Contract sprayers and growers with small, wet or sloping plots need to treat crops where a tractor can't go and a knapsack is too slow. They need a battery-powered spraying drone that one crew carries in a pickup, sets up by hand at the field edge and refills many times a day. It sprays pesticide and liquid fertiliser, so it works in its own mist, in dust and in sun, and lands on stubble. The crews already own chargers and cased six-cell lithium packs (22.2 V, 16 Ah, 68 x 174 x 82 mm, 1.95 kg), and the drone must use these. It must take standard flat-fan spray tips.

The maker is a farm-equipment firm with machining, sheet metal, welding, plastics, printing, routing and electronics assembly, and has the usual suppliers of castings, extrusions, mouldings, composites and catalogue parts.

| Need | Target or limit |
|---|---|
| Yearly volume | 120 |
| Payload | 10 kg, 10 litres |
| Flight time on one charge | 0.26 h |
| Spray rate and swath | at least 1.2 L/min over 3 m |
| Mass with batteries, tank empty | at most 18 kg |
| Thrust, tank full, nominal voltage | at least 1.7 times the weight |
| Span ready to fly, blade tips included | at most 2.0 m each way |
| Height | at most 650 mm |
| Plan size for transport | within 0.9 x 0.9 m, changed over without tools |
| Spray tips above flat ground | at least 80 mm |
| Landing load, tank full | 3 times the weight |
| Structure in flight | bears full thrust on fresh packs |
| Air temperature | up to 40 °C |

## Design

**What the full tank asks for**

The budget is 12.3 kg of aircraft, 3.9 kg of batteries and 10 kg of liquid: 26.2 kg, or 257 N. These load cases govern:

- Hover: 257 / 4 = 64 N a rotor.
- Full throttle on fresh packs: an estimated 153 N a rotor.
- Hard landing: half the weight on one skid, times three, is 386 N.

**Lift and power**

1. **Four rotors.** Inside a 2.0 m span, with 220 mm between tips, four rotors could be 890 mm across and six only 520 mm. Six would have about half the disc area and need some 40 % more hover power. Four it is, though a quadcopter can't survive the loss of a motor. So the autopilot must keep it inside a boundary with nobody in it, set back from people by a distance still to be worked out.

2. **762 mm (30 inch) propellers, 695 mm from the centre.** Neighbouring shafts stand 983 mm apart, which leaves 221 mm between tips. The span is 2 x (491.4 + 381) = 1,745 mm.

3. **Two packs in series.** They give 44.4 V and 44.4 x 16 = 710 Wh. A parallel pair, at half the voltage, would double the current in the leads to the arms. They lie on both sides of the canopy's spine, so they balance sideways, and each lifts out once its plug and two straps are undone.

4. **Direct-drive outrunners.** At 100 rpm/V a motor gives 0.0955 N m/A, so its rated 26 A makes 2.5 N m. Hover needs about 2.1 N m. A gearbox would add wear for torque that isn't needed. The rating depends on cooling air, so the bell's lid is a radial fan with twelve vents. Two 6901 bearings carry the shaft. A 16 mm spacer between their inner rings takes the end screw's clamping force, which would otherwise go through the balls.

5. **Folding blades.** Each blade swings on a 6 mm shoulder screw and is pulled straight by rotation. The pull is an estimated 2.5 kN at most. A steel bush, 9 mm across and 8 long, spreads it over the nylon: 2,500 / 72 = 35 MPa.

**Getting 1.75 m into 0.9 m**

6. **Arms that fold sideways.** Folding down would leave the rotor's centre 355 - 300 = 55 mm above the floor, with its spray rod pointing in at the skids. Folding flat through 130 degrees lays each outer arm along a side of the body. The plan is then about 0.8 m square.

7. **A hinge pin inside a screwed collar.** The pin stands 17.5 mm off the arm's axis, within the 44 mm joint ring, so an M46 x 1.5 collar can slide over it. Five and a third turns free it. The moment at the joint is 153 x 0.300 = 46 N m. About the ring's rim the collar then pulls 46 / 0.022 = 2.1 kN. A latch on one side would put this on one small hook. A tooth opposite the pin carries twist. Both sockets are 7075-T6.

8. **35 x 2 mm phenolic arm tubes.** At the root seat's mouth the moment is 153 x 0.401 = 61 N m, and 61,000 / 1,619 mm³ = 38 MPa. Phenolic doesn't conduct, so a chafed motor lead can't make the tube live. It is soft, however: at a modulus of 7 GPa the bare lengths of tube add about 7 mm of lift at the rotor.

**A body that carries four arms and stays dry**

9. **Two 2 mm plates, 46 mm apart.** A moulded shell would need a large tool for 120 bodies a year. The plates are routed, and four turned root seats join them at the corners. Each arm's moment at its outer flange, 153 x 0.449 = 69 N m, becomes 69 / 0.048 = 1.4 kN of compression in the top plate. By estimate a phenolic one would buckle at about a third of its peak load. The top plate is therefore aluminium, which at 69 GPa against 7 is about ten times as stiff and holds to about three times that load. Polyester tape on its underside and round its hatch has to keep the leads off the metal, but isn't in the model yet.

10. **A closed bay.** Panels stand in slots of the lower plate and are bonded to four printed corner frames. A foam seal closes the canopy over the top hatch. Two 3 mm drains let condensate out. The boards also need an acrylic coating against the damp, with their contacts masked, which the model still lacks. The bonded panels can't be taken off, so service goes through the roof.

**Liquid, spray and landing**

11. **Tank under the centre.** The liquid's weight stays near the middle as it drains. A tank on top would raise it above the arms. The tank rests on four lugs on the legs, so its weight presses on the welded inserts there and doesn't pull them out. The filler stands out behind the body, clear of the batteries.

12. **A nozzle under each rotor.** A boom would need its own folding frame. Four 110-01 tips at 3 bar pass 4 x 0.39 = 1.56 L/min, well within the pump's 5 L/min. The rods put the tips 100 mm above the ground.

13. **Leaning legs on aluminium skids.** Cross tubes stop the legs from spreading. With 386 N on one foam sleeve, the skid sees 386 x 111 / 296 = 145 MPa at its bolt.

**Leads, hoses and sensors**

- The wiring is sized for 4 x 22 + 2 = 90 A, behind a 125 A main fuse and a 40 A fuse for each arm. Pulling a battery plug isolates the aircraft.
- Motor leads run through the arm. A clip in the body and a rubber bush in the pod hold them, with a slack bow for folding. The 8 mm hoses are tied below the arms, with slack under the joint.
- The satellite receiver and compass stand on a mast, away from the heavy leads.

**How the pieces are made**

- Routed phenolic: lower plate, avionics deck and all panels but the nose.
- Routed aluminium: top plate, for stiffness, and nose panel, to spread the lamps' heat.
- Turned or milled aluminium: seats, fold joints, pod bases and caps, hubs.
- Sawn tube: arms, legs, skids, cross tubes, drop rods.
- Nylon powder printing: corner frames, trays, tees, lugs. These are complex shapes in hundreds a year and need no draft.
- Moulded: blades in two hands, over their bushes. The tank is rotationally moulded in HDPE, and its necks and inserts are spin-welded on afterwards. The canopy is formed in ABS with 3 degrees of draft.
- Laser-cut: foam and rubber pads, seals, blade holders.
- Bought: motor parts, controllers, bearings, pump, packs, avionics, nozzles, fittings, fasteners.

**Assembly and service**

1. Build one skid with its legs, then add cross tubes, radar, tank with pump, and the second skid.
2. Screw on the lower plate with seats, spacers, corner frames and boards.
3. Build each arm with its pod on the bench, slide it into its seat, clamp, rivet and plug in.
4. Bond the panels, fit the roof and the avionics deck, then the drop rods and nozzles.
5. Fit the canopy, trays and batteries, and the propellers last, with the battery plugs pulled out again.

The main leads end on screw terminals under the hatch, so the roof comes off without soldering. With its lugs slid 20 mm down the legs, the tank comes out aft.

**Check against the brief**

| Target | Verdict |
|---|---|
| 120 a year | Met: the only large tools are for blades, tank and canopy |
| 10 kg, 10 litres | To be tested by filling the first tank |
| 0.26 h | To be tested; an average of 2,550 W x 0.26 h = 663 of 710 Wh, which leaves little reserve, so the autopilot must land it before the packs run down, at a charge to be found by test |
| 1.2 L/min over 3 m | Rate met, 1.56 L/min; swath to be tested |
| 18 kg | To be weighed; the mass budget is 16.2 kg |
| Thrust 1.7 times | To be tested; the estimate is 4 x 121 / 257 = 1.9 |
| Span 2.0 m | Met, 1,745 mm |
| Height 650 mm | Met, 581 mm |
| 0.9 m square, no tools | Met, about 0.8 m |
| Tips at 80 mm | Met, 100 mm |
| Landing at 3 times | To be tested; only the skid is worked out, 145 MPa |
| Full thrust on fresh packs | To be tested; by estimate the top plate holds to about three times its load, but the lower plate and the arm tubes still have to be made stiffer |
| 40 °C | To be tested |
| Crews' own packs | Size met, the trays are made for 68 x 174 x 82 mm; which plug the packs carry, and whether they give 210 A for seconds without cutting out, still have to be asked |
| Mist, dust, sun, farm chemicals | To be tested; the fans draw mist and dust through the motors, so the protection of windings and bearings has to be settled, and every wetted material checked against the liquids |

Weak spots I accept or still have to close before release:

- The phenolic lower plate and arm tubes need a stiffer laminate, such as carbon fibre, to the same outlines before flight. Its lay-up has to be worked out so that the arms' own frequency stays clear of the rotors' speeds. Carbon fibre conducts, so live parts near it would need extra insulation.
- The traffic receiver's aerial lies close above the metal top plate, so its range must be tested.
- Until the structure has been tested I would limit take-off to 23 kg, which is 6.8 litres. A lighter tank doesn't limit thrust, so before any flight a rotor's thrust on fresh packs must be measured, and all four arms must bear that much at once on the ground, or 153 N each if that is more.
- Hand torque of about 3 N m preloads the collar to well under the 2.1 kN that it must carry, so the joint's faces part on one side under lift. The collar needs a built-in lever, or another way to tighten it harder by hand, and the joint's stiffness under lift must then be tested.
- The blade holders stand in the rotors' discs and must come off before flight. Black on black arms they would be easily missed, so they are orange, and the crew must count all four off before it plugs in the packs.
- The friction of the blades' wave washers may fade, so how often to change them has to be found by a wear test.
- The radar hangs only 25 mm above flat ground, where stubble can strike it, so it has to be mounted higher.
- The pod that folds across the rear passes the filler cap with only about 1 mm to spare, so play in that joint could make them touch. The cap needs a narrower rim.

The model below still shows the lower plate and the arm tubes in phenolic. The aircraft can't be released for flight until the stiffer laminate with any insulation it calls for, the other changes named above, the flight boundary and the automatic landing are in, and the arms have borne their load.

design.py (build123d, millimetres) builds the pieces and their assembly, and ends with product, the parts list, where each made piece names the folder of its shop programs. Its other words: bodies: what moves as one, the first standing still; joins: how the copies of a body hold; joints: a tree, each at 0 in the pose drawn; stops: copies that meet at the end of a range; order: each copy with the way it comes from, and how far; show: about six seconds of the product at work; limbs: a latch, tab or flap that bends as part of its piece; carries: the load of its use; yearly: how many are made in a year; spec: the ratings, loads, sizes and flows of such a product; drives: what moves each axis; tools: tool points with their payload; balances: it walks, flies, swims or balances; harnesses: wires and cables with their ends, holds and runs, cut to length; tolerances: datums, sizes and fits that matter, by piece. Part 1 of 4:

FILE: design.py
"""Crop-spraying quadcopter: 10 litre tank, four folding arms, 30 inch folding propellers, two six-cell packs in series."""

import math
from functools import cache

from build123d import *


X, Y, Z = Vector(1, 0, 0), Vector(0, 1, 0), Vector(0, 0, 1)
SIDES = (1, -1)
PITCH = {2.5: 0.45, 3: 0.5, 4: 0.7, 5: 0.8}  # ISO 261, coarse
CLEAR = {2.5: 2.9, 3: 3.4, 4: 4.5, 5: 5.5}  # ISO 273, medium
LEAD_IN, EDGE_BREAK = 0.5, 0.3
SLIP = 0.1  # a tube in its metal socket
PRINT_SLIP = 0.2  # a tube in a printed socket
GRIP = 0.08  # the collet of a push-in fitting, and the contacts of a plug

# Arms. Stations are measured from the body's centre; heights on an arm from its axis.
ARM_ANGLES = (-45, 45, 135, 225)
ARM_Z = 355
FOLD_R, ROTOR_R = 395, 695
TUBE_D, TUBE_WALL = 35, 2
SLEEVE_D = 39
SEAT_START, SEAT_END, SEAT_FLOOR = 186, 294, 3
SEAT_FLANGES, SEAT_FLANGE_T, SEAT_FLANGE_D, SEAT_SCREW_Y = (190, 246), 8, 61, 17
ROOT_RIVET_R, FOLD_RIVET = 258, 42
RIVET_D, RIVET_HOLE, RIVET_HEAD, RIVET_SUNK = 3.2, 3.3, 5.4, 0.25

# Fold joint. Lengths are measured from the joint face.
FOLD_ANGLE = 130
RING_D, RING_BORE, RING_L, FOLD_FLOOR = 44, 28, 20, 13
FORK_L, TONGUE_L = 63, 70
PIN_D, PIN_L, PIN_Y, PIN_PRESS = 4, 20, 17.5, 0.02
LUG_REACH, LUG_W, LUG_PLAY, LUG_ROOM, CHEEK_Y = 5, 12, 0.1, 10.5, 10.2
FORK_FLOOR = 6.5  # the floor of the fork runs out in a slope, the stop of the folded arm
LOCK_D, LOCK_PITCH, LOCK_START = 46, 1.5, 12  # M46 x 1.5
LOCK_CORE = 44.6  # the collar's core lies high in class 6H, so that its crests pass the O-ring
DRAG_X, DRAG_CORD, DRAG_GROOVE_D, DRAG_GROOVE_W = 15, 1.5, 41.5, 2  # O-ring 41 x 1.5, whose drag keeps the collar from shaking loose
DRAG_LEAD_D, DRAG_LEAD_ANGLE, DRAG_LEAD_R = 45.4, 18, 2  # the collar's rounded lead-in for the O-ring, ISO 3601-2
BAND_L, BAND_BORE, BAND_D, EAR_W, EAR_Z, SLIT_W, SLIT_L = 9, 37.5, 41.5, 12, 23.5, 2, 18
COLLAR_D, COLLAR_LIP, COLLAR_BAND_D, COLLAR_BAND_L = 52, 3, 49, 7
FLUTES, FLUTE_D, FLUTE_DEPTH = 16, 11, 1.3
CLIP_R, CLIP_W, CLIP_WALL, CLIP_JAW_D, CLIP_JAW_AT = 315, 14, 2.5, 28, (-31, -17)
ARM_STRAP_R, ARM_STRAP_D = 344, 48
HOLDER_R, HOLDER_T, HOLDER_W, HOLDER_TOP, HOLDER_NOTCH = 419, 15, 112, 86, (20, 29)
HOLDER_SLOT, HOLDER_SLOT_Z, HOLDER_SLIT, JAW_OPEN = (94, 13), 55, 0.8, 8

# Motor pod, about the rotor's axis
POD_D, POD_WALL, POD_TOP, POD_BOTTOM, DECK_T = 87, 2, 4, -20, 3
NECK_END, NECK_ROOT, TUBE_STOP, NECK_D = -95, -50, -60, 40
CLAMP_W, CLAMP_GAP, CLAMP_EAR, CAP_EAR, CAP_NOSE = 54, 0.5, 7.5, 4, -46
CLAMP_SCREWS = [(x, s * 23.3) for x in (-86, -72) for s in SIDES]
POD_RIVET_X, POD_PIN_D, POD_PIN_L = -79, 3, 4  # the pin under the rivet sets the rotor upright
PASSAGE_D, PASSAGE_Z, BUSH_BORE, BUSH_L = 13, -8.5, 11, 20
RIB_Y, RIB_W, RIB_Z, SIDE_BAY = 21.5, 13, -4, (10, 26)
PHASE_X, PHASE_SLOT = 32, (18, 8)
COVER_BOTTOM, COVER_WALL, COVER_PCD, COVER_BOSS_D = -34, 3, 75, 9
ESC_X, ESC_SIZE, ESC_PLATE_T = -8, (40, 43, 14), 2
ESC_SCREWS = [(ESC_X, s * 24) for s in SIDES]
CARRIER_D, CARRIER_TOP, CARRIER_PCD, CARRIER_FOOT_D, SPIGOT_D, SPIGOT_L = 40, 30, 32, 44, 26, 2
BEARING_BORE, BEARING_D, BEARING_W, BEARING_SPLIT = 12, 24, 6, 15.8  # 6901
STATOR_D, STATOR_Z, STATOR_H, STATOR_SLOTS, MAGNETS, AIR_GAP = 81, 9, 20, 36, 42, 0.4
BELL_D, BELL_BORE, BELL_BOTTOM, BELL_SEAM, BELL_TOP = 88, 85.4, 5, 32.5, 38
FAN_VENTS, FAN_VENT_W, FAN_EYE_D = 12, 12, 64
SHAFT_HEAD_D, SHAFT_HEAD_H, SHAFT_END, PRESS, BEARING_PRESS = 16, 2.5, 2.2, 0.04, 0.012  # bearing seats M7
JOURNAL_PRESS, LID_BORE, BEARING_SHOULDER_D, BOND_GAP = 0.005, 13, 15, 0.06  # journals k5
BEARING_FACE_TOLERANCE = 0.02  # plus or minus, on the carrier's shoulders and the spacer's length

# Propeller. Heights are measured from the top of the bell.
PROP_D = 762
HUB_PCD, HUB_DISC_D, HUB_W, HUB_BASE, HUB_PAD, HUB_H, HUB_PLATE_T = 31, 39, 24, 3, 8.5, 19.2, 3
PIVOT_X, PIVOT_D, POST_X, POST_SIZE = 38, 6, 22, (8, 16)
PIVOT_L, PIVOT_THREAD, PIVOT_PLAY = 16, 6, 0.02  # the shoulder stands in the hub, so that the thread carries no shear
ROOT_W, ROOT_T, ROOT_L, BLADE_WASHER_T = 23, 6, 14, 1  # a wave washer takes up the 0.7 that is left in the hub
EYE_D, EYE_BORE, EYE_L, EYE_BOSS_D = 9, PIVOT_D + 0.1, 8, 17  # steel bush, moulded in
BLADE_Z, PARKED = HUB_PAD + BLADE_WASHER_T + EYE_L / 2, 94
BLADE_LAND = 0.8
# Distance from the pivot, chord, sweep, rise, twist, thickness
BLADE_ROWS = [(8, 20, 0, 0, 0, 5.6), (30, 27, -1, -0.5, 11, 5.2), (60, 48, -5, -1.5, 21, 4.6), (95, 62, -7, -1.5, 20, 4.4), (140, 60, -6, 0, 16.5, 4.2),
              (200, 52, -3, 2, 13, 3.6), (260, 41, 0, 4, 10.5, 3), (310, 30, 1, 6, 9.5, 2.4), (PROP_D / 2 - PIVOT_X, 17, 0, 7.5, 9, 1.6)]

# Drop rod and nozzle. Lengths are measured down from the pod's cover.
ROD_D, ROD_WALL, ROD_TOP, ROD_END = 14, 1, 56, 153
HEAD_FLANGE_D, HEAD_FLANGE_T, HEAD_PCD, HEAD_TAPER_L, HEAD_SPIGOT, HEAD_BORE = 35, 3, 27, 38, 12, 9
HEAD_GROOVES, HEAD_GROOVE_D, HEAD_GROOVE_W = (12, 19), 17.4, 2
FEED_AT, FEED_ANGLE, FEED_D, FEED_BORE, FEED_END, REDUCER_START, REDUCER_L = 48, 40, 6, 4, 38, 26, 34
FEED_HOLE, FEED_BEND, FEED_BOTTOM = 8, 15, 165  # the tube runs on inside the rod, into the nozzle's push-in inlet
NOZZLE_TOP, NOZZLE_VALVE, NOZZLE_CAP, NOZZLE_TIP = 139, 169, 195, 221
NOZZLE_EAR_X, NOZZLE_EAR_AT, NOZZLE_EAR_W = 11, 143, 8

# Body
PLATE_T, BODY_H = 2, 46
FLOOR_Z, ROOF_Z = ARM_Z - BODY_H / 2, ARM_Z + BODY_H / 2
BELLY_Z, TOP_Z = FLOOR_Z - PLATE_T, ROOF_Z + PLATE_T
PLATE_X, CORNER_R = 183, 251
SIDE_X, SIDE_L, END_Y, END_L = 178, 286, 204, 98
FACETS, FACET_L = [(50, END_Y), (93, 189), (134, 169)], 44.6
TAB_W, SIDE_TABS, END_TABS = 14, (-110, -12, 110), (-25, 25)
FRAME_WALL, FRAME_PLAY, FRAME_FROM, FRAME_WINDOW, FAIRLEAD_D = 2, 0.3, (42.5, 110), (28, 37), 24
FRAME_BOSS_D, FRAME_BOSSES = 7, [(173, 126), (91.3, 184.3)]
DRAINS, DRAIN_D = [(s * 170, 0) for s in SIDES], 3
HATCH, DRIVER_HOLE = (144, 280), 8
SPACER_D, SPACERS = 6, [(sx * x, sy * y) for x, y in ((90, 40), (58, 180)) for sx in SIDES for sy in SIDES]
CLINCH_HOLE = 4.22
GROMMETS, GROMMET_HOLE = [(s * 160, -102) for s in SIDES], 16
LAMP_X, LAMP_D, LAMP_Z, NOSE_SIZE, NOSE_SCREWS = 35, 18, 2, (104, 42, 18), [(sx * 18, sz * 14) for sx in SIDES for sz in SIDES]
CAMERA_W, CAMERA_L, LENS_D = 19, 14, 8
HOOD_SIZE, HOOD_OUT, HOOD_SCREWS = (26, 38), 6.5, [(0, s * 14.5) for s in SIDES]
AERIAL_Y, AERIAL_OUT, AERIAL_L = 5, 34, 95
SMA_D, SMA_FLAT, SMA_PLAY, SMA_NUT_H = 6.35, 2.65, 0.15, 2.5  # SMA bulkhead, 1/4-36, in a D-hole

# Canopy. Heights are measured from the underside of its flange.
SEAL_T, SEAL_GAP, SEAL_W, SEAL_STOP_D = 3, 2, 6, 7
CANOPY_Z, CANOPY_WALL, CANOPY_DRAFT = TOP_Z + SEAL_GAP, 1.5, 3
BAY_Y, SKIRT_H, SKIRT_BAY_X, SKIRT_CORNER, SKIRT_NOSE = 107, 30, 177, (114, 196), 228
CANOPY_SCREW_R, CANOPY_SCREW_Y, CANOPY_EAR_R = 219, 20, 241
# Distance from the middle, half width at the foot, height of the crown, fall to the edge
SPINE_ROWS = [(0, 101, 105, 11), (55, 100.5, 102, 11), (107, 98, 93, 11), (160, 89, 76, 11), (197, 79, 53, 11), (226, 70, 28, 11)]
ROLL_Z, ROLL_R, ROLL_SLOPE = 24, 22, 53  # where the crown rolls over into the bow
CHEEK_ROWS, CHEEK_Z = [(100, 146, 62), (160, 117, 42), (210, 79, 16)], 20  # distance, half width, half height
MAST_Y, MAST_PAD, MAST_PAD_Z, MAST_H, MAST_RAKE, MAST_SCREW_Y, MAST_BORE = 88, (46, 24), 101, 85, 21, 16, 6
MAST_DISH_D, MAST_DISH_FOOT_D, MAST_DISH_H, MAST_DISH_RIM = 40, 20, 5, 1.5
GNSS_D, GNSS_H = 62, 13

# Batteries
BATTERY_X, BATTERY_Y, BATTERY_SIZE, PAD_T = 140, -16, (68, 174, 82), 2
BUMPER_SIZE, BUMPER_T, BUMPER_Z = (52, 52), 2, 44
STRAP_YS, STRAP_W, STRAP_T = (-65, 42), 20, 1.2
TRAY_T, TRAY_GROOVE, TRAY_SUNK, TRAY_STOP = 4, 1.5, 1.5, (56, 4, 20)
TRAY_HOLES = [(s * 24, y) for s in SIDES for y in (-68, 76)]
INLET_AT, INLET_SIZE, INLET_SCREW_X = (148, 93), (32, 14), 21
FUSE_Y, FUSE_SIZE, FUSE_STUDS, FUSE_Z, FUSE_SCREW_X = 93, (52, 24, 20), 30, 11, 20  # MIDI fuse, M5 studs 30 apart

# Electronics
PACK_VOLTS, ARM_AMPS, PHASE_AMPS, ARM_FUSE_AMPS = 44.4, 22, 26, 40  # currents at the motors' rated torque
PACK_AMPS = 4 * ARM_AMPS + 2
BOARD_T, BOARD_CORNER, BOARD_POST_H, DAMPER_H, DAMPER_THREAD, DECK_POST_H = 1.6, 3, 10, 15, 4, 15
PDB_W, PDB_HOLE, PDB_TERMINALS, TERMINAL_H, TERMINAL_HOLE = 100, 43, [(0, 16), (-17, -9)], 7, 1.5
LOOM_R, LOOM_Y, LOOM_TURN, LOOM_BOWS = 104, 16, 37, (1, 1, -1, -1)
LOOM_D, LOOM_CLIP_D, LOOM_CLIP_W, LOOM_CLIP_EAR, LOOM_CLIP_T = 9.5, 13.5, 10, 12, 1.6
ADSB_AT, ADSB_SIZE = (20, -174), (34, 19, 8)
CARRIER_AT, CARRIER_SIZE, CARRIER_HOLES = (0, -122), (104, 68), (46, 28)
DECK_Y, DECK_SIZE, DECK_POSTS = -115, (176, 60), (82, 24)
DECK_Z = TOP_Z + DECK_POST_H
MODULE_X, MODULE_SIZE, MODULE_HOLES = -38, (72, 54), (31.5, 22.5)
RADIO_X, RADIO_SIZE, RADIO_PORTS, RADIO_PORT_Z, SMA_L = 39, (70, 40, 16), (-26, -14, -2, 12, 27), 7, 4
CUBE_W, CUBE_H, CUBE_SCREW = 38, 22, 15

# Landing gear. Stations on a leg are measured up from the skid's axis.
SKID_X, SKID_D, SKID_L, FOAM_D, FOAM_START, FOAM_END = 261, 18, 520, 40, 84, 266
SKID_Z = FOAM_D / 2
LEG_Y, LEG_D, LEG_LEAN, GEAR_WALL = 64, 20, 19, 1.5
LEG_START, LEG_END = 11, 310
LEG_TOP = (BELLY_Z - SKID_Z) / math.cos(math.radians(LEG_LEAN))
CROSS_AT, LUG_AT, SOCKET_BOLT = 42, 240, 290
TEE_D, TEE_SEAM, TEE_TOP, BOLT_SPAN = 27, 27, 74, 25
SOCKET_START, SOCKET_HEAD, SOCKET_HEAD_D, SOCKET_BORE, SOCKET_SCREW = 274, 314, 35, 12, 8
CROSS_D, CROSS_STOP, BRANCH_D, BRANCH_L, BRANCH_EAR = 16, 15, 22, 42, (36, 14, 10)
RADAR_X, RADAR_MOUNT_L, RADAR_Z, RADAR_SCREWS, RADAR_TIE_X, RADAR_SLEEVE_D = -162, 82, -18, (36, 24), 25, 26
RADAR_HINGE_T, RADAR_RELIEF_W, RADAR_RELIEF_ANGLE = 1.6, 4, 125  # the angle is measured from the slit

# Tank: half outlines from the front (x, z) and from above (x, y), whole ones from the side (y, z)
TANK_WALL, TANK_ROUND, TANK_BOTTOM = 3, 10, 177
TANK_FRONT = [(130, 325), (164, 258), (161, 242), (54, 190)]
TANK_SIDE = [(-139, 325), (-156, 238), (-100, 190), (115, 190), (165, 236), (158, 325)]
TANK_PLAN = [(60, -166), (148, -116), (170, -70), (170, 90), (148, 134), (60, 176)]
KEEL_FRONT = [(42, 316), (72, 262), (71, 207), (54, TANK_BOTTOM)]
KEEL_SIDE = [(-144, 316), (-162, 232), (-96, TANK_BOTTOM), (70, TANK_BOTTOM), (130, 215), (130, 316)]
SPOUT_FRONT, SPOUT_SIDE = [(48, 320), (48, 215)], [(110, 320), (110, 215), (135, 215), (308, 292), (308, 320)]
FILLER_Y, FILLER_D, FILLER_Z, FILLER_PITCH = 263, 56, 343, 3
OUTLET_Y, OUTLET_D, OUTLET_Z, OUTLET_PITCH = 25, 42, 159, 2
CAP_WALL, CAP_DEPTH, CAP_THREAD, GASKET_T, GASKET_GAP, OUTLET_FLOOR, ELBOW_THREAD = 4, 17, 10, 2, 1.6, 9, 16
CAP_RIM, CAP_FLUTES, CAP_FLUTE_DEPTH, CAP_BAND = 6, 12, 3, 5
FILLER_L, OUTLET_L, WELD_FLANGE_W, WELD_FLANGE_T, MOUTH_WALL = FILLER_Z - SPOUT_SIDE[0][1], TANK_BOTTOM - OUTLET_Z, 5, 2, 6
LEDGE_X, LEDGE_Z, LEDGE_W, LUG_SCREW_X, LUG_T = 132, 250, 40, 149, 7
FLANK_AT, FLANK_SIZE = (140, 0, 322), (40, 56, 60)  # the recess in each flank, between the legs
INSERT_D, INSERT_L, INSERT_FLANGE, INSERT_FLANGE_D = 7.5, 10, 0.8, 10  # blind inserts, spin-welded in as the necks are, since the mould can hold none
LUG_SLOT, LUG_INSERT_FLANGE_D, LUG_WASHER_T = (9, 6), 14, 1.6  # takes up 1.5 % of scatter in the tank's shrinkage
VENT_D, VENT_STEM, VENT_HOLE, VENT_HOLE_X = 12, 3, 1.5, 3.8
FACE_INSERT_X = 37

# Pump and plumbing
PUMP_Z, PORT_Y, PORT_Z, PUMP_FEET, PUMP_FOOT_T = 143, -138, 131, [(s * 32, y) for s in SIDES for y in (-84, -50)], 3
PUMP_DAMPER_T, PUMP_DAMPER_GAP, PUMP_DAMPER_D, PUMP_SLEEVE_D, PUMP_WASHER_T = 3, 2.5, 12, 6, 1
SUCTION_D, SUCTION_X, SUCTION_Z, HOSE_D, DELIVERY_X = 12, 110, 128, 8, -66
METER_AT, METER_D, METER_L, METER_PORT_X, METER_PORT_L, METER_CLIP_AT = (-170, -120, 245), 32, 26, -10, 28, 204
HOSE_TEE_AT, HOSE_TEE_TURN, HOSE_TEE_L, HOSE_TEE_LUG = (141, 158), 35, 20, 12
HOSE_Z = BELLY_Z - 9


# Sketches and features that several pieces share

def outline(points, plane=Plane.XY, radius=0):
    with BuildSketch(plane) as sketch:
        with BuildLine():
            Polyline(*points, close=True)
        make_face()
        if radius:
            fillet(sketch.vertices(), radius)
    return sketch.sketch


def both_sides(half):
    return half + [(-x, y) for x, y in reversed(half)]


def four(x, y):
    return [(sx * x, sy * y) for sx in SIDES for sy in SIDES]


def polar(r, angle, across=0):
    c, s = math.cos(math.radians(angle)), math.sin(math.radians(angle))
    return r * c - across * s, r * s + across * c


def bolt_circle(pcd):
    return [polar(pcd / 2, angle) for angle in (45, 135, 225, 315)]


def turn_z(points, mode=Mode.ADD):
    """Revolves a profile of (diameter, z)."""
    revolve(outline([(d / 2, z) for d, z in points], Plane.XZ), Axis.Z, mode=mode)


def turn_x(points, mode=Mode.ADD):
    """Revolves a profile of (diameter, x)."""
    revolve(outline([(x, d / 2) for d, x in points], Plane.XZ.rotated((180, 0, 0))), Axis.X, mode=mode)


def boss(at, along, d, length, mode=Mode.ADD):
    with Locations(Plane(at, z_dir=along)):
        Cylinder(d / 2, length, align=(Align.CENTER, Align.CENTER, Align.MIN), mode=mode)


def hole(at, along, d, depth):
    boss(at, along, d, depth, Mode.SUBTRACT)


def cross_hole(at, along, d, length):
    hole(Vector(at) - along * length / 2, along, d, length)


def tapped(at, along, size, depth):
    """A blind thread, with its core hole three pitches deeper."""
    hole(at, along, size, depth)
    hole(at, along, size - PITCH[size], depth + 3 * PITCH[size])


def block(xs, ys, zs, radius=0, mode=Mode.ADD):
    """A box between limits, its upright edges rounded."""
    corners = [(xs[0], ys[0]), (xs[1], ys[0]), (xs[1], ys[1]), (xs[0], ys[1])]
    extrude(outline(corners, Plane.XY.offset(min(zs)), radius), abs(zs[1] - zs[0]), dir=Z, mode=mode)


def span(width, middle=0):
    return middle - width / 2, middle + width / 2


def tube(d, bore, z0, z1):
    turn_z([(bore, z0), (d, z0), (d, z1), (bore, z1)])


def facing(at, way):
    return Location(Plane(at, z_dir=way))



def along_facet(a, b):
    return (a[0] + b[0]) / 2, (a[1] + b[1]) / 2, math.degrees(math.atan2(b[1] - a[1], b[0] - a[0]))


SIDE_PANELS = [(s * SIDE_X, 0, s * 90) for s in SIDES]
END_PANELS = [(0, -END_Y, 0), (0, END_Y, 180)]
CORNER_PANELS = [along_facet((sx * a[0], sy * a[1]), (sx * b[0], sy * b[1])) for a, b in zip(FACETS, FACETS[1:]) for sx, sy in four(1, 1)]
CAMERA_PANEL = along_facet(FACETS[2], FACETS[1])
PLAIN_CORNERS = [place for place in CORNER_PANELS if place[:2] != CAMERA_PANEL[:2]]
FRAME_SCREWS = [place for at in FRAME_BOSSES for place in four(*at)]
TRAY_SCREWS = [(s * BATTERY_X + x, BATTERY_Y + y) for s in SIDES for x, y in TRAY_HOLES]
LOOM_CLIPS = [(*polar(LOOM_R, angle, bow * LOOM_Y), angle + bow * LOOM_TURN + 90 - 90 * bow) for angle, bow in zip(ARM_ANGLES, LOOM_BOWS)]
LOOM_POSTS = [(x + u, y + v) for x, y, angle in LOOM_CLIPS for u, v in [polar(0, angle, -LOOM_CLIP_EAR)]]
SEAT_SCREWS = [polar(r, angle, s * SEAT_SCREW_Y) for angle in ARM_ANGLES for r in SEAT_FLANGES for s in SIDES]
CANOPY_SCREWS = [polar(CANOPY_SCREW_R, angle, s * CANOPY_SCREW_Y) for angle in ARM_ANGLES for s in SIDES]
SOCKET_X = SKID_X - LEG_TOP * math.sin(math.radians(LEG_LEAN))
SOCKET_SCREWS = [(x + u, y + v) for x, y in four(SOCKET_X, LEG_Y) for u, v in four(SOCKET_SCREW, SOCKET_SCREW)]
PDB_POSTS = [polar(PDB_HOLE, angle, PDB_HOLE) for angle in ARM_ANGLES]
DAMPERS = [(CARRIER_AT[0] + x, CARRIER_AT[1] + y) for x, y in four(*CARRIER_HOLES)]
DECK_FEET = [(x, DECK_Y + y) for x, y in four(*DECK_POSTS)]
MODULE_POSTS = [(MODULE_X + x, DECK_Y + y) for x, y in four(*MODULE_HOLES)]
INLETS = [(s * INLET_AT[0], INLET_AT[1]) for s in SIDES]
INLET_SCREWS = [(x + s * INLET_SCREW_X, y) for x, y in INLETS for s in SIDES]
FUSE_SCREWS = [(s * FUSE_SCREW_X, FUSE_Y) for s in SIDES]
HOSE_TEES = [(sx * HOSE_TEE_AT[0], sy * HOSE_TEE_AT[1], 90 - sy * (90 + sx * HOSE_TEE_TURN)) for sx, sy in ((-1, -1), (1, -1), (1, 1))]  # each branch points along its arm
HOSE_TEE_SCREWS = [(x + u, y + v) for x, y, angle in HOSE_TEES for u, v in [polar(0, angle, -HOSE_TEE_LUG)]]


def plate_outline(nose, corner):
    """A frame plate: straight sides, an ear at each arm, a bow at nose and tail."""
    ear = [polar(r, 45, s * BODY_H / 2) for r, s in ((CORNER_R - 15, -1), (CORNER_R, -1), (CORNER_R, 1), (CORNER_R - 18, 1))]
    with BuildSketch() as sketch:
        with BuildLine():
            Polyline((-PLATE_X, 0), (PLATE_X, 0), (PLATE_X, ear[0][1]), *ear[1:], corner)
            ThreePointArc(corner, (0, nose), (-corner[0], corner[1]))
            Polyline((-PLATE_X, 0), (-PLATE_X, ear[0][1]), *[(-x, y) for x, y in (*ear[1:], corner)])
        make_face()
        mirror(about=Plane.XZ)
        fillet([v for v in sketch.vertices() if abs(v.X) > corner[0] + 1 and abs(v.Y) > 1], 3)
    return sketch.sketch


def tab_slots():
    with BuildSketch() as sketch:
        for panels, tabs in ((SIDE_PANELS, SIDE_TABS), (END_PANELS, END_TABS), (CORNER_PANELS, (0,))):
            with Locations([Pos(x, y) * Rot(0, 0, angle) * Pos(tab, 0) for x, y, angle in panels for tab in tabs]):
                SlotOverall(TAB_W + 1.6, PLATE_T + 0.2)
    return sketch.sketch


def make_lower_plate():
    with BuildPart() as part:
        with BuildSketch():
            add(plate_outline(END_Y + 9, (96, 194)))
            add(tab_slots(), mode=Mode.SUBTRACT)
            with Locations(SEAT_SCREWS + SPACERS + SOCKET_SCREWS + PDB_POSTS + DAMPERS + FUSE_SCREWS + FRAME_SCREWS + LOOM_POSTS):
                Circle(CLEAR[3] / 2, mode=Mode.SUBTRACT)
            with Locations(DRAINS):
                Circle(DRAIN_D / 2, mode=Mode.SUBTRACT)
            with Locations(HOSE_TEE_SCREWS):
                Circle(CLINCH_HOLE / 2, mode=Mode.SUBTRACT)
            with Locations(GROMMETS):
                Circle(GROMMET_HOLE / 2, mode=Mode.SUBTRACT)
        extrude(amount=PLATE_T, dir=Z)
    return part.part


def make_top_plate():
    with BuildPart() as part:
        with BuildSketch():
            add(plate_outline(SKIRT_NOSE + 1, (SKIRT_CORNER[0], SKIRT_CORNER[1] + 1)))
            RectangleRounded(*HATCH, 30, mode=Mode.SUBTRACT)
            with Locations(INLETS):
                RectangleRounded(INLET_SIZE[0] + 0.4, INLET_SIZE[1] + 0.4, 1.5, mode=Mode.SUBTRACT)
            with Locations(SEAT_SCREWS + SPACERS + DECK_FEET + INLET_SCREWS):
                Circle(CLEAR[3] / 2, mode=Mode.SUBTRACT)
            with Locations(CANOPY_SCREWS + TRAY_SCREWS):
                Circle(CLINCH_HOLE / 2, mode=Mode.SUBTRACT)
            with Locations([(x, y) for x, y in DAMPERS if abs(y) > HATCH[1] / 2]):
                Circle(DRIVER_HOLE / 2, mode=Mode.SUBTRACT)  # over the carrier board's front screws
        extrude(amount=PLATE_T, dir=Z)
    return part.part


def panel(length, tabs, holes=()):
    """A wall of the body, lying flat. Its tabs stand in slots of the lower plate, and have lead-ins and reliefs at their roots."""
    foot, tip = -BODY_H / 2, 0.2 - BODY_H / 2 - PLATE_T
    with BuildPart() as part:
        with BuildSketch():
            Rectangle(length, BODY_H)
            for x in tabs:
                add(outline([(x + u, v) for u, v in both_sides([(TAB_W / 2, foot), (TAB_W / 2, tip + LEAD_IN), (TAB_W / 2 - LEAD_IN, tip)])][::-1]))
            with Locations([(x + s * (TAB_W / 2 + 1.1), foot) for x in tabs for s in SIDES]):
                Circle(1.1, mode=Mode.SUBTRACT)
            for places, d in holes:
                with Locations(places):
                    Circle(d / 2, mode=Mode.SUBTRACT)
        extrude(amount=PLATE_T, dir=Z)
    return part.part


def sma_section(play=0):
    with BuildSketch() as sketch:
        Circle((SMA_D + play) / 2)
        split(bisect_by=Plane.XZ.offset(SMA_FLAT + play / 2), keep=Keep.BOTTOM)
    return sketch.sketch


def make_side_panel():
    with BuildPart() as part:
        add(panel(SIDE_L, SIDE_TABS))
        extrude(Pos(AERIAL_Y, 0) * sma_section(SMA_PLAY), PLATE_T, dir=Z, mode=Mode.SUBTRACT)
    return part.part


def make_camera_panel():
    return panel(FACET_L, (0,), [(HOOD_SCREWS, CLEAR[3]), ([(0, 0)], 12)])


def make_corner_panel():
    return panel(FACET_L, (0,))


def make_nose_panel():
    """Aluminium: the lamps' backs bear on it, and it spreads their heat."""
    return panel(END_L, END_TABS, [(NOSE_SCREWS, CLEAR[3]), ([(0, 0), (LAMP_X, LAMP_Z), (-LAMP_X, LAMP_Z)], 12)])


def make_tail_panel():
    return panel(END_L, END_TABS)


def corner_room(inset):
    """A quarter of the room inside the panels, less the niche that the root seat stands in."""
    (x0, y0), (x1, y1) = FACETS[1:]
    niche = [polar(r, 45, s * (BODY_H / 2 + FRAME_PLAY + inset)) for r, s in ((SEAT_START - FRAME_PLAY - inset, 1), (SEAT_START - FRAME_PLAY - inset, -1), (SEAT_END, -1), (SEAT_END, 1))]
    with BuildSketch() as sketch:
        add(outline([(0, 0), (SIDE_X, 0), (SIDE_X, y1 + (SIDE_X - x1) * (y1 - y0) / (x1 - x0)), *FACETS[1::-1], (0, END_Y)]))
        offset(amount=-PLATE_T / 2 - inset, kind=Kind.INTERSECTION)
        add(outline(niche), mode=Mode.SUBTRACT)
        fillet(sketch.vertices(), 0.6)
    return sketch.sketch


def make_corner_frame():
    """Shuts the body behind a root seat and carries the panels on both sides of it. Turned over, it is its own mirror image."""
    with BuildPart() as part:
        with BuildSketch():
            add(corner_room(0))
            add(corner_room(FRAME_WALL), mode=Mode.SUBTRACT)
            with Locations(FRAME_FROM):
                Rectangle(SIDE_X, END_Y, align=Align.MIN, mode=Mode.INTERSECT)
            with Locations(FRAME_BOSSES):
                Circle(FRAME_BOSS_D / 2)
        extrude(amount=BODY_H / 2, both=True)
        cross_hole((*polar(SEAT_START, 45), 0), Vector(1, 1, 0).normalized(), FAIRLEAD_D, 4 * FRAME_WALL)
        fillet(part.edges(Select.LAST).filter_by(GeomType.CIRCLE), 0.9)  # the arm's loom slides through here
        for x, y, angle in map(along_facet, FACETS, FACETS[1:]):
            with BuildSketch(Plane(Pos(x, y) * Rot(0, 0, angle) * Rot(90, 0, 0))):
                RectangleRounded(*FRAME_WINDOW, 4)
            extrude(amount=PLATE_T + FRAME_WALL, both=True, mode=Mode.SUBTRACT)
        for x, y in FRAME_BOSSES:
            for s in SIDES:
                hole((x, y, s * BODY_H / 2), -s * Z, 2.3, 10)
    return part.part


def camera_pocket(plane, depth, screws):
    extrude(outline(both_sides([(CAMERA_W / 2 + 0.2, s * (CAMERA_W / 2 + 0.2)) for s in SIDES]), plane), CAMERA_L, both=True, mode=Mode.SUBTRACT)
    hole(plane.origin, plane.z_dir, LENS_D + 0.4, depth)
    for x, y in screws:
        hole((x, y, 0), Z, 2.3, 10)


def make_lamp_housing():
    width, height, depth = NOSE_SIZE
    with BuildPart() as part:
        with BuildSketch():
            SlotOverall(width, height + 14)
            Rectangle(width + 2, height, mode=Mode.INTERSECT)
        extrude(amount=depth)
        chamfer(part.edges().group_by(Axis.Z)[-1], 2.5)
        camera_pocket(Plane.XY, depth, NOSE_SCREWS)
        with Locations([(s * LAMP_X, LAMP_Z, depth - 1) for s in SIDES]):
            Cone(LAMP_D / 2, LAMP_D / 2 + 4, 2, mode=Mode.SUBTRACT)
        for s in SIDES:
            hole((s * LAMP_X, LAMP_Z, 0), Z, LAMP_D + 0.4, depth)
            hole((s * LAMP_X, LAMP_Z, 0), Z, LAMP_D + 3.4, CAMERA_L)
    return part.part


REAR_VIEW = Plane(Rot(0, 180 - CAMERA_PANEL[2], 0)).offset(HOOD_OUT)


def make_camera_hood():
    """A wedge on a rear corner panel, from which the camera looks straight aft past the filler."""
    depth = CAMERA_L + 2
    with BuildPart() as part:
        with BuildSketch(REAR_VIEW):
            RectangleRounded(*HOOD_SIZE, 4)
        extrude(amount=depth, both=True)
        chamfer(part.faces().sort_by(Axis((0, 0, 0), REAR_VIEW.z_dir))[-1].edges(), 2)
        split(bisect_by=Plane.XY)
        camera_pocket(REAR_VIEW, depth, HOOD_SCREWS)
    return part.part


def make_spacer():
    with BuildPart() as part:
        boss((0, 0, 0), Z, SPACER_D, BODY_H)
        chamfer(part.edges().filter_by(GeomType.CIRCLE), 0.3)
        tapped((0, 0, 0), Z, 3, 8)
        tapped((0, 0, BODY_H), -Z, 3, 8)
    return part.part


def make_avionics_deck():
    with BuildPart() as part:
        with BuildSketch():
            RectangleRounded(*DECK_SIZE, 6)
            with Locations([(x, y - DECK_Y) for x, y in DECK_FEET + MODULE_POSTS]):
                Circle(CLEAR[3] / 2, mode=Mode.SUBTRACT)
            with Locations((MODULE_X, 0)):
                RectangleRounded(48, 32, 8, mode=Mode.SUBTRACT)
        extrude(amount=PLATE_T)
    return part.part


def make_battery_tray():
    """The straps pass under it in grooves, outside the body; its rear wall keeps the pack off the plug."""
    (width, length, _), (stop_w, stop_t, stop_h) = BATTERY_SIZE, TRAY_STOP
    stop = length / 2 + 0.5
    tail = stop + 2 * stop_t
    with BuildPart() as part:
        block(span(width), (-length / 2, tail), (0, TRAY_T), 5)
        extrude(outline([(stop, 0), (tail, 0), (tail, TRAY_T), (stop + stop_t, stop_h), (stop + 1.5, stop_h), (stop, stop_h - 3)], Plane.YZ), stop_w / 2, both=True)
        block(span(width - 20), span(72, sum(STRAP_YS) / 2 - BATTERY_Y), (0, TRAY_T), 10, Mode.SUBTRACT)
        for y in STRAP_YS:
            block(span(width), span(STRAP_W + 2, y - BATTERY_Y), (0, TRAY_GROOVE), mode=Mode.SUBTRACT)
        fillet(part.edges().filter_by(Axis.Y).filter_by_position(Axis.Z, *span(0.1, TRAY_GROOVE)), 1)
        for x, y in TRAY_HOLES:
            hole((x, y, 0), Z, CLEAR[3], TRAY_T)
            hole((x, y, TRAY_T), -Z, 6.4, TRAY_SUNK)
    return part.part


def make_battery_pad():
    with BuildPart() as part:
        block(span(BATTERY_SIZE[0] - 4), span(BATTERY_SIZE[1] - 6), (0, PAD_T), 5)
        for x, y in TRAY_HOLES:
            hole((x, y, 0), Z, DRIVER_HOLE, PAD_T)
    return part.part


def make_battery_bumper():
    with BuildPart() as part:
        block(span(BUMPER_SIZE[0]), span(BUMPER_SIZE[1]), (0, BUMPER_T), 12)
    return part.part


# Canopy and mast

def spine_section(y, half, crown, fall, slope, inset):
    top = crown - inset * math.hypot(1, slope)
    foot = half - inset
    edge = foot - (top - fall) * math.tan(math.radians(CANOPY_DRAFT))
    with BuildSketch(Plane.XZ.offset(-y)) as sketch:
        with BuildLine():
            Polyline((-edge, top - fall), (-foot, 0), (foot, 0), (edge, top - fall))
            ThreePointArc((edge, top - fall), (0, top), (-edge, top - fall))
        make_face()
        fillet(sketch.vertices().group_by(Axis.Y)[-1], 4.5 - inset)
    return sketch.sketch


def skirt_section(z, inset, nose=SKIRT_NOSE):
    x, y = SKIRT_CORNER
    with BuildSketch(Plane.XY.offset(z)) as sketch:
        with BuildLine():
            Polyline((-x, y), (-SKIRT_BAY_X - 4, BAY_Y), (SKIRT_BAY_X + 4, BAY_Y), (x, y))
            ThreePointArc((x, y), (0, nose), (-x, y))
        make_face()
        fillet(sketch.vertices(), 5)
        offset(amount=-inset - z * math.tan(math.radians(CANOPY_DRAFT)))
    return sketch.sketch


def canopy_end(inset):
    """The low skirt over two arm roots, and the cheeks that rise from it to the spine."""
    bay_wall = Plane((0, BAY_Y + inset, 0), z_dir=(0, 1, -math.tan(math.radians(CANOPY_DRAFT))))
    with BuildPart() as cheeks:
        for y, half, high in CHEEK_ROWS:
            with BuildSketch(Plane.XZ.offset(0.6 * inset - y)), Locations((0, CHEEK_Z)):
                Ellipse(half - 0.8 * inset, high - 0.86 * inset)
        loft()
        split(bisect_by=bay_wall.offset(3.5))
        chamfer(cheeks.faces().sort_by(Axis.Y)[0].edges(), 2 - 0.6 * inset)
        split(bisect_by=Plane.XY.offset(CHEEK_Z + 2))
    with BuildPart() as part:
        loft([skirt_section(z, inset, SKIRT_NOSE + 8) for z in (0, SKIRT_H - inset)], ruled=True)
        fillet(part.edges().group_by(Axis.Z)[-1], 2.5 - inset)
        add(cheeks.part)
    return part.part


def beyond_bow(inset):
    """What lies outside the bow, whose wall rolls over into the spine's crown."""
    rise = SKIRT_NOSE - SKIRT_CORNER[1]
    bow_r, foot, roll = (SKIRT_CORNER[0] ** 2 + rise ** 2) / (2 * rise), SKIRT_NOSE - inset, ROLL_Z - 0.36 * inset
    wall = [(foot - z * math.tan(math.radians(CANOPY_DRAFT)), z) for z in (-1, roll)]
    run, up = polar(40, ROLL_SLOPE)
    with BuildPart() as part:
        with BuildSketch(Plane.YZ) as profile:
            add(outline([*wall, (wall[1][0] - run, roll + up), (foot + 20, roll + up), (foot + 20, -1)]))
            fillet(profile.vertices().sort_by(Axis.Y)[2], ROLL_R - inset)
        revolve(axis=Axis((0, SKIRT_NOSE - bow_r, 0), Z))
        split(bisect_by=Plane.XZ.offset(-BAY_Y), keep=Keep.BOTTOM)
    return part.part


@cache
def canopy_body(inset):
    """The canopy as a solid; inset by the wall, it is the room inside and the forming tool."""
    rows = [(-y, *rest) for y, *rest in SPINE_ROWS[:0:-1]] + SPINE_ROWS
    near = [(rows[max(k - 1, 0)], rows[min(k + 1, len(rows) - 1)]) for k in range(len(rows))]
    end, beyond = canopy_end(inset), beyond_bow(inset)
    with BuildPart() as part:
        loft([spine_section(*row, (b[2] - a[2]) / (b[0] - a[0]), inset) for row, (a, b) in zip(rows, near)])
        for angle in (0, 180):
            add(end, rotation=(0, 0, angle))
            add(beyond, rotation=(0, 0, angle), mode=Mode.SUBTRACT)
        with BuildSketch(Plane.XY.offset(MAST_PAD_Z - inset)), Locations((0, MAST_Y)):
            SlotOverall(MAST_PAD[0] - inset, MAST_PAD[1] - inset, rotation=90)
        with BuildSketch(Plane.XY.offset(MAST_PAD_Z - inset - 16)), Locations((0, MAST_Y)):
            SlotOverall(MAST_PAD[0] - inset + 32, MAST_PAD[1] - inset + 32, rotation=90)
        loft()
    return part.part


@cache
def flange_outline():
    rim = [(half + 2, y) for y, half, *_ in SPINE_ROWS[:3]]
    with BuildSketch() as sketch:
        with BuildLine():
            for s in SIDES:
                ThreePointArc((s * rim[2][0], -BAY_Y), (s * rim[0][0], 0), (s * rim[2][0], BAY_Y))
                Line((-rim[2][0], s * BAY_Y), (rim[2][0], s * BAY_Y))
        make_face()
        ear = [(SKIRT_BAY_X + 1, BAY_Y + 4), (PLATE_X, 146), polar(CANOPY_EAR_R, 45, -18), polar(CANOPY_EAR_R, 45, 22), (SKIRT_CORNER[0] - 4, SKIRT_CORNER[1] + 3)]
        for angle in (0, 180):
            add(skirt_section(0, -2.5), rotation=angle)
            add(outline(both_sides(ear), radius=3), rotation=angle)
        for way in SIDES:  # rounds the inside corners
            offset(amount=way * 10.5)
    return sketch.sketch


def make_canopy():
    with BuildPart() as part:
        add(canopy_body(0))
        extrude(flange_outline(), CANOPY_WALL, dir=Z)
        add(canopy_body(CANOPY_WALL), mode=Mode.SUBTRACT)
        for x, y in CANOPY_SCREWS:
            hole((x, y, 0), Z, CLEAR[3], CANOPY_WALL)
        for y, d in ((-MAST_SCREW_Y, CLEAR[3]), (0, 12), (MAST_SCREW_Y, CLEAR[3])):
            hole((0, MAST_Y + y, MAST_PAD_Z), -Z, d, 4)
    return part.part


def make_canopy_seal():
    with BuildPart() as part:
        with BuildSketch():
            add(flange_outline())
            inner = [(SPINE_ROWS[2][1] - SEAL_W + 2, BAY_Y + SEAL_W), (SKIRT_BAY_X - SEAL_W, BAY_Y + SEAL_W), (SKIRT_CORNER[0] - 3, SKIRT_CORNER[1] - 3), (45, SKIRT_NOSE - 9)]
            add(outline(both_sides([(x, -y) for x, y in reversed(inner)] + inner), radius=3), mode=Mode.SUBTRACT)
            with Locations(CANOPY_SCREWS):
                Circle((SEAL_STOP_D - 0.3) / 2, mode=Mode.SUBTRACT)  # keeps the stops in place while the canopy is off
        extrude(amount=SEAL_T, dir=Z)
    return part.part


def make_mast():
    with BuildPart() as part:
        with BuildSketch():
            SlotOverall(MAST_PAD[0] - 4, MAST_PAD[1] - 6, rotation=90)
        extrude(amount=3)
        for y, z in ((0, 3), (MAST_RAKE, MAST_H - 3)):
            with BuildSketch(Plane.XY.offset(z)), Locations((0, y)):
                SlotOverall(17, MAST_BORE + 3, rotation=90)
        loft()
        with Locations((0, MAST_RAKE, MAST_H - MAST_DISH_H)):
            Cone(MAST_DISH_FOOT_D / 2, MAST_DISH_D / 2, MAST_DISH_H - MAST_DISH_RIM, align=(Align.CENTER, Align.CENTER, Align.MIN))
        boss((0, MAST_RAKE, MAST_H - MAST_DISH_RIM), Z, MAST_DISH_D, MAST_DISH_RIM)
        for y, z in ((-1, -1), (MAST_RAKE + 1, MAST_H + 1)):
            with BuildSketch(Plane.XY.offset(z)), Locations((0, y)):
                SlotOverall(13, MAST_BORE, rotation=90)
        loft(mode=Mode.SUBTRACT)
        for s in SIDES:
            hole((0, s * MAST_SCREW_Y, 0), Z, CLEAR[3], 3)
    return part.part


# Arms

TUBE_SEAT = TUBE_D + SLIP
TUBE_BORE = TUBE_D - 2 * TUBE_WALL
RIVET_Y = SLEEVE_D / 2 - RIVET_SUNK


def rivet_holes(x):
    cross_hole((x, 0, 0), Y, RIVET_HOLE, RING_D)
    sink = RIVET_HEAD / 2 + RIVET_SUNK
    with Locations([facing((x, s * SLEEVE_D / 2, 0), -s * Y) for s in SIDES]):
        Cone(sink, 1, sink - 1, align=(Align.CENTER, Align.CENTER, Align.MIN), mode=Mode.SUBTRACT)


def tube_seat(mouth, floor, end):
    """The bore of a socket from its mouth: lead-in, seat, stop and cable way."""
    way = math.copysign(1, floor - mouth)
    return [(TUBE_SEAT + 0.8, mouth), (TUBE_SEAT, mouth + way * 0.4), (TUBE_SEAT, floor), (RING_BORE, floor), (RING_BORE, end)]


def sleeve_end(mouth):
    """The thin end of a socket, on which its band clamp sits."""
    step = mouth - math.copysign(BAND_L, mouth)
    return [(SLEEVE_D, step), (BAND_BORE, step), (BAND_BORE, mouth)]


def slit(mouth, up):
    with BuildSketch() as sketch, Locations((mouth, 0)):
        SlotOverall(2 * SLIT_L, SLIT_W)
    extrude(sketch.sketch, up * RING_D, mode=Mode.SUBTRACT)


SEAT_BORE = tube_seat(SEAT_END, SEAT_START + SEAT_FLOOR, SEAT_START)


def make_root_seat():
    with BuildPart() as part:
        turn_x([(0, SEAT_START), (SLEEVE_D, SEAT_START), *sleeve_end(SEAT_END), (0, SEAT_END)])
        for x in SEAT_FLANGES:
            with BuildSketch(Plane.YZ.offset(x)):
                Circle(SEAT_FLANGE_D / 2)
                Rectangle(BODY_H, BODY_H, mode=Mode.INTERSECT)
            extrude(amount=SEAT_FLANGE_T / 2, both=True)
            for y, up in four(SEAT_SCREW_Y, 1):
                tapped((x, y, up * BODY_H / 2), -up * Z, 3, 7.5)
        turn_x([(0, SEAT_END), *SEAT_BORE, (0, SEAT_START)], Mode.SUBTRACT)
        slit(SEAT_END, -1)
        rivet_holes(ROOT_RIVET_R)
    return part.part


INNER_TUBE = (SEAT_START + SEAT_FLOOR, FOLD_R - FOLD_FLOOR, (ROOT_RIVET_R, FOLD_R - FOLD_RIVET))
OUTER_TUBE = (FOLD_R + FOLD_FLOOR, ROTOR_R + TUBE_STOP, (FOLD_R + FOLD_RIVET,))
POD_HOLES = ((Z, RIVET_HOLE), (-Z, POD_PIN_D + SLIP))


def drilled_tube(d, wall, start, end, holes=(), hole_d=0):
    with BuildPart() as part:
        with BuildSketch(Plane.YZ.offset(start)):
            Circle(d / 2)
            Circle(d / 2 - wall, mode=Mode.SUBTRACT)
        extrude(amount=end - start)
        for x in holes:
            cross_hole((x, 0, 0), Y, hole_d, d + 2)
    return part.part


def make_inner_tube():
    return drilled_tube(TUBE_D, TUBE_WALL, *INNER_TUBE, RIVET_HOLE)


def make_outer_tube():
    with BuildPart() as part:
        add(drilled_tube(TUBE_D, TUBE_WALL, *OUTER_TUBE, RIVET_HOLE))
        for way, d in POD_HOLES:
            hole((ROTOR_R + POD_RIVET_X, 0, 0), way, d, TUBE_D)
    return part.part


FORK_PROFILE = [(RING_D - 4, LUG_REACH), (RING_D, LUG_REACH - 2), (RING_D, 1 - LOCK_START), (LOCK_D, -LOCK_START), (LOCK_D, -RING_L), (SLEEVE_D, -RING_L), *sleeve_end(-FORK_L)]
TONGUE_PROFILE = [(RING_D - 4, -LUG_REACH), (RING_D, 2 - LUG_REACH), (RING_D, RING_L), (SLEEVE_D, RING_L), *sleeve_end(TONGUE_L)]
FORK_BORE, TONGUE_BORE = tube_seat(-FORK_L, -FOLD_FLOOR, LUG_REACH), tube_seat(TONGUE_L, FOLD_FLOOR, -LUG_REACH)
FOLD_STOP = Plane((0, PIN_Y, 0), x_dir=Z, z_dir=(*polar(1, FOLD_ANGLE - 90), 0)).offset(PIN_Y - RING_D / 2)


def make_fold_fork():
    with BuildPart() as part:
        turn_x(FORK_PROFILE + FORK_BORE)
        block((0, LUG_REACH), (-RING_D, PIN_Y - LUG_REACH), span(2 * RING_D), mode=Mode.SUBTRACT)
        block((-FORK_FLOOR, LUG_REACH), (0, RING_D), span(LUG_W + LUG_PLAY), mode=Mode.SUBTRACT)
        with BuildSketch(FOLD_STOP):
            Rectangle(LUG_W + LUG_PLAY, RING_L, align=(Align.CENTER, Align.MAX))
        extrude(amount=LUG_ROOM, mode=Mode.SUBTRACT)
        block((-LUG_REACH - 0.5, 0), (-RING_D, 0), span(LUG_W + LUG_PLAY), mode=Mode.SUBTRACT)  # takes the tooth that carries the twist
        cross_hole((0, PIN_Y, 0), Z, PIN_D - PIN_PRESS, RING_D)
        slit(-FORK_L, 1)
        rivet_holes(-FOLD_RIVET)
    return part.part


def make_fold_tongue():
    with BuildPart() as part:
        turn_x(TONGUE_PROFILE + TONGUE_BORE)
        near, far = span(DRAG_GROOVE_W, DRAG_X)
        turn_x([(DRAG_GROOVE_D, near), (RING_D, near), (RING_D, far), (DRAG_GROOVE_D, far)], Mode.SUBTRACT)
        for s in SIDES:
            block((-LUG_REACH, 0), span(2 * RING_D), (s * LUG_W / 2, s * RING_D), mode=Mode.SUBTRACT)
            block((0, LUG_ROOM), (CHEEK_Y, RING_D), (s * LUG_W / 2, s * RING_D), mode=Mode.SUBTRACT)
        cross_hole((0, PIN_Y, 0), Z, PIN_D + 0.05, LUG_W)
        slit(TONGUE_L, 1)
        rivet_holes(FOLD_RIVET)
    return part.part

def make_band_clamp():
    with BuildPart() as part:
        with BuildSketch(Plane.YZ) as band:
            Circle(BAND_D / 2)
            RectangleRounded(EAR_W, EAR_Z + 3.5, 1.5, align=(Align.CENTER, Align.MIN))
            fillet([v for v in band.vertices() if abs(abs(v.X) - EAR_W / 2) < 0.01 and v.Y < BAND_D / 2], 1)
            Circle(BAND_BORE / 2, mode=Mode.SUBTRACT)
            Rectangle(SLIT_W, BAND_D, align=(Align.CENTER, Align.MIN), mode=Mode.SUBTRACT)
        extrude(amount=BAND_L / 2, both=True)
        hole((0, 0, EAR_Z), -Y, CLEAR[3], EAR_W / 2)
        hole((0, 0, EAR_Z), Y, 3, EAR_W / 2)
    return part.part


COLLAR_END = RING_L + COLLAR_LIP
COLLAR_THREAD_END, COLLAR_RELIEF_END = 2 - LOCK_START, 6 - LOCK_START
COLLAR_BORE, COLLAR_RELIEF_D = RING_D + 0.2, LOCK_D + 0.4
COLLAR_LEAD_END = COLLAR_RELIEF_END + (DRAG_LEAD_D - COLLAR_BORE) / 2 / math.tan(math.radians(DRAG_LEAD_ANGLE))
COLLAR_LEAD = [(DRAG_LEAD_D, COLLAR_RELIEF_END), (COLLAR_BORE, COLLAR_LEAD_END)]


def make_lock_collar():
    """Its thread, its shoulder and the O-ring under it are assembled with PTFE silicone grease."""
    band = COLLAR_END - COLLAR_BAND_L
    with BuildPart() as part:
        turn_x([(COLLAR_RELIEF_D, -RING_L), (COLLAR_D - 2, -RING_L), (COLLAR_D, 1 - RING_L), (COLLAR_D, band - 1.5), (COLLAR_BAND_D, band),
                (COLLAR_BAND_D, COLLAR_END - 1), (COLLAR_BAND_D - 2, COLLAR_END), (SLEEVE_D + 0.3, COLLAR_END), (SLEEVE_D + 0.3, RING_L),
                (COLLAR_BORE, RING_L), *COLLAR_LEAD[::-1], (COLLAR_RELIEF_D, COLLAR_RELIEF_END), (COLLAR_RELIEF_D, COLLAR_THREAD_END),
                (LOCK_D, COLLAR_THREAD_END), (LOCK_D, 0.2 - RING_L)])
        fillet(part.edges().filter_by_position(Axis.X, *span(0.1, COLLAR_LEAD_END)), DRAG_LEAD_R)
        with BuildSketch(Plane.YZ.offset(-RING_L)), PolarLocations((COLLAR_D + FLUTE_D) / 2 - FLUTE_DEPTH, FLUTES):
            Circle(FLUTE_D / 2)
        extrude(amount=RING_L + band, mode=Mode.SUBTRACT)
    return part.part


def make_arm_clip():
    """A band on the inner tube, with an open jaw in which loose straps and hose are hung while the arms are folded."""
    with BuildPart() as part:
        with BuildSketch(Plane.YZ):
            Circle(TUBE_D / 2 + CLIP_WALL)
            Rectangle(BRANCH_EAR[2], EAR_Z + 4.5, align=(Align.CENTER, Align.MIN))
            with Locations(CLIP_JAW_AT):
                Circle(CLIP_JAW_D / 2 + CLIP_WALL)
                Circle(CLIP_JAW_D / 2, mode=Mode.SUBTRACT)
                Rectangle(10, CLIP_JAW_D, align=(Align.MIN, Align.MAX), mode=Mode.SUBTRACT)
            Circle(TUBE_SEAT / 2, mode=Mode.SUBTRACT)
            Rectangle(SLIT_W, TUBE_D, align=(Align.CENTER, Align.MIN), mode=Mode.SUBTRACT)
        extrude(amount=CLIP_W)
        cross_hole((CLIP_W / 2, 0, EAR_Z), Y, CLEAR[3], EAR_W)
    return part.part


HOLDER_SLIT_Z = HOLDER_SLOT_Z - HOLDER_SLOT[1] / 2


def make_blade_holder():
    """The top is a jaw whose hook shuts the blades in until a thumb lifts it. The notch passes the band clamp's ear as the collar pushes the holder back."""
    with BuildPart() as part:
        with BuildSketch():
            add(outline([(0, HOLDER_TOP - 6), *both_sides([(-HOLDER_W / 2, HOLDER_TOP), (-HOLDER_W / 2, 20), (-42, -24)])], radius=9))
            Circle(SLEEVE_D / 2 - 0.5, mode=Mode.SUBTRACT)
            add(outline(both_sides([(14, 0), (20, -26)])), mode=Mode.SUBTRACT)
            RectangleRounded(*HOLDER_NOTCH, 3, align=(Align.CENTER, Align.MIN), mode=Mode.SUBTRACT)
            with Locations((0, HOLDER_SLOT_Z)):
                RectangleRounded(*HOLDER_SLOT, 1, mode=Mode.SUBTRACT)
            with Locations((0, HOLDER_SLIT_Z)):
                Rectangle(HOLDER_W, HOLDER_SLIT, align=Align.MIN, mode=Mode.SUBTRACT)
        extrude(amount=HOLDER_T, dir=Z)
    return part.part


# Motor pods

def clamp_section(way, ear):
    """Half of the tube clamp, seen along the arm."""
    with BuildSketch(Plane.YZ.offset(NECK_END)) as sketch:
        Circle(NECK_D / 2)
        Rectangle(CLAMP_W, 2 * (CLAMP_GAP + ear))
        if way < 0:
            fillet([v for v in sketch.vertices() if abs(v.X) < NECK_D / 2 and abs(v.Y) > 1], 5.5)
        with Locations((0, way * (CLAMP_GAP + NECK_D / 2))):
            Rectangle(2 * CLAMP_W, NECK_D, mode=Mode.INTERSECT)
    return sketch.sketch


def pod_room(z, ribs):
    with BuildSketch(Plane.XY.offset(z)) as sketch:
        Circle(POD_D / 2 - POD_WALL)
        with Locations(bolt_circle(COVER_PCD)):
            Circle(COVER_BOSS_D / 2, mode=Mode.SUBTRACT)
        fillet([v for v in sketch.vertices() if abs(math.hypot(v.X, v.Y) - POD_D / 2 + POD_WALL) < 0.01 and abs(v.Y) > 1], 4.5)
        if ribs:
            bays = [(0, 2 * RIB_Y - RIB_W, POD_D - 14), *[(s * (RIB_Y + (RIB_W + SIDE_BAY[0]) / 2), *SIDE_BAY) for s in SIDES]]
            with BuildSketch(mode=Mode.REPLACE):
                for y, width, length in bays:
                    with Locations((0, y)):
                        RectangleRounded(length, width, 4.5 if y else 9)
    return sketch.sketch


def make_pod_base():
    with BuildPart() as part:
        with BuildSketch(Plane.XY.offset(POD_BOTTOM)) as plan:
            Circle(POD_D / 2)
            Rectangle(-NECK_ROOT, CLAMP_W, align=(Align.MAX, Align.CENTER))
            fillet([v for v in plan.vertices() if NECK_ROOT + 1 < v.X < 0], 25)
        extrude(amount=POD_TOP - POD_BOTTOM)
        block((NECK_END, CAP_NOSE + 0.5), span(POD_D), (-CLAMP_GAP, POD_TOP), mode=Mode.SUBTRACT)
        extrude(clamp_section(-1, CLAMP_EAR), NECK_ROOT - NECK_END, dir=X)
        hole((NECK_END, 0, 0), X, TUBE_D, TUBE_STOP - NECK_END)
        extrude(pod_room(POD_BOTTOM, False), RIB_Z - POD_BOTTOM, dir=Z, mode=Mode.SUBTRACT)
        extrude(pod_room(RIB_Z, True), POD_TOP - DECK_T - RIB_Z, dir=Z, mode=Mode.SUBTRACT)
        hole((TUBE_STOP, 0, PASSAGE_Z), X, PASSAGE_D, 28)
        hole((0, 0, POD_TOP), -Z, SPIGOT_D, DECK_T)
        for x, y in bolt_circle(CARRIER_PCD):
            hole((x, y, POD_TOP), -Z, CLEAR[3], DECK_T)
        with BuildSketch(Plane.XY.offset(POD_TOP)), Locations((PHASE_X, 0)):
            SlotOverall(*PHASE_SLOT, rotation=90)
        extrude(amount=-DECK_T, mode=Mode.SUBTRACT)
        for x, y in bolt_circle(COVER_PCD):
            tapped((x, y, POD_BOTTOM), Z, 3, 7)
        for x, y in ESC_SCREWS:
            tapped((x, y, RIB_Z), Z, 3, 5)
        for x, y in CLAMP_SCREWS:
            hole((x, y, 0), -Z, 3, NECK_D / 2)
        hole((POD_RIVET_X, 0, 0), -Z, POD_PIN_D, NECK_D)
    return part.part


POD_SINK_D = RIVET_HEAD + NECK_D - 2 * RIVET_Y


def make_pod_cap():
    with BuildPart() as part:
        extrude(clamp_section(1, CAP_EAR), CAP_NOSE - NECK_END, dir=X)
        hole((NECK_END, 0, 0), X, TUBE_D, TUBE_STOP - NECK_END)
        slope = [(TUBE_STOP, NECK_D / 2), (CAP_NOSE, CLAMP_GAP + CAP_EAR + 1.5), (CAP_NOSE, NECK_D / 2)]
        extrude(outline(slope, Plane.XZ), CLAMP_W, both=True, mode=Mode.SUBTRACT)
        for x, y in CLAMP_SCREWS:
            hole((x, y, 0), Z, CLEAR[3], NECK_D)
        hole((POD_RIVET_X, 0, 0), Z, RIVET_HOLE, NECK_D)
        with Locations(facing((POD_RIVET_X, 0, NECK_D / 2), -Z)):
            Cone(POD_SINK_D / 2, 1, POD_SINK_D / 2 - 1, align=(Align.CENTER, Align.CENTER, Align.MIN), mode=Mode.SUBTRACT)
    return part.part


COVER_SCREW_Z = POD_BOTTOM - 2.5
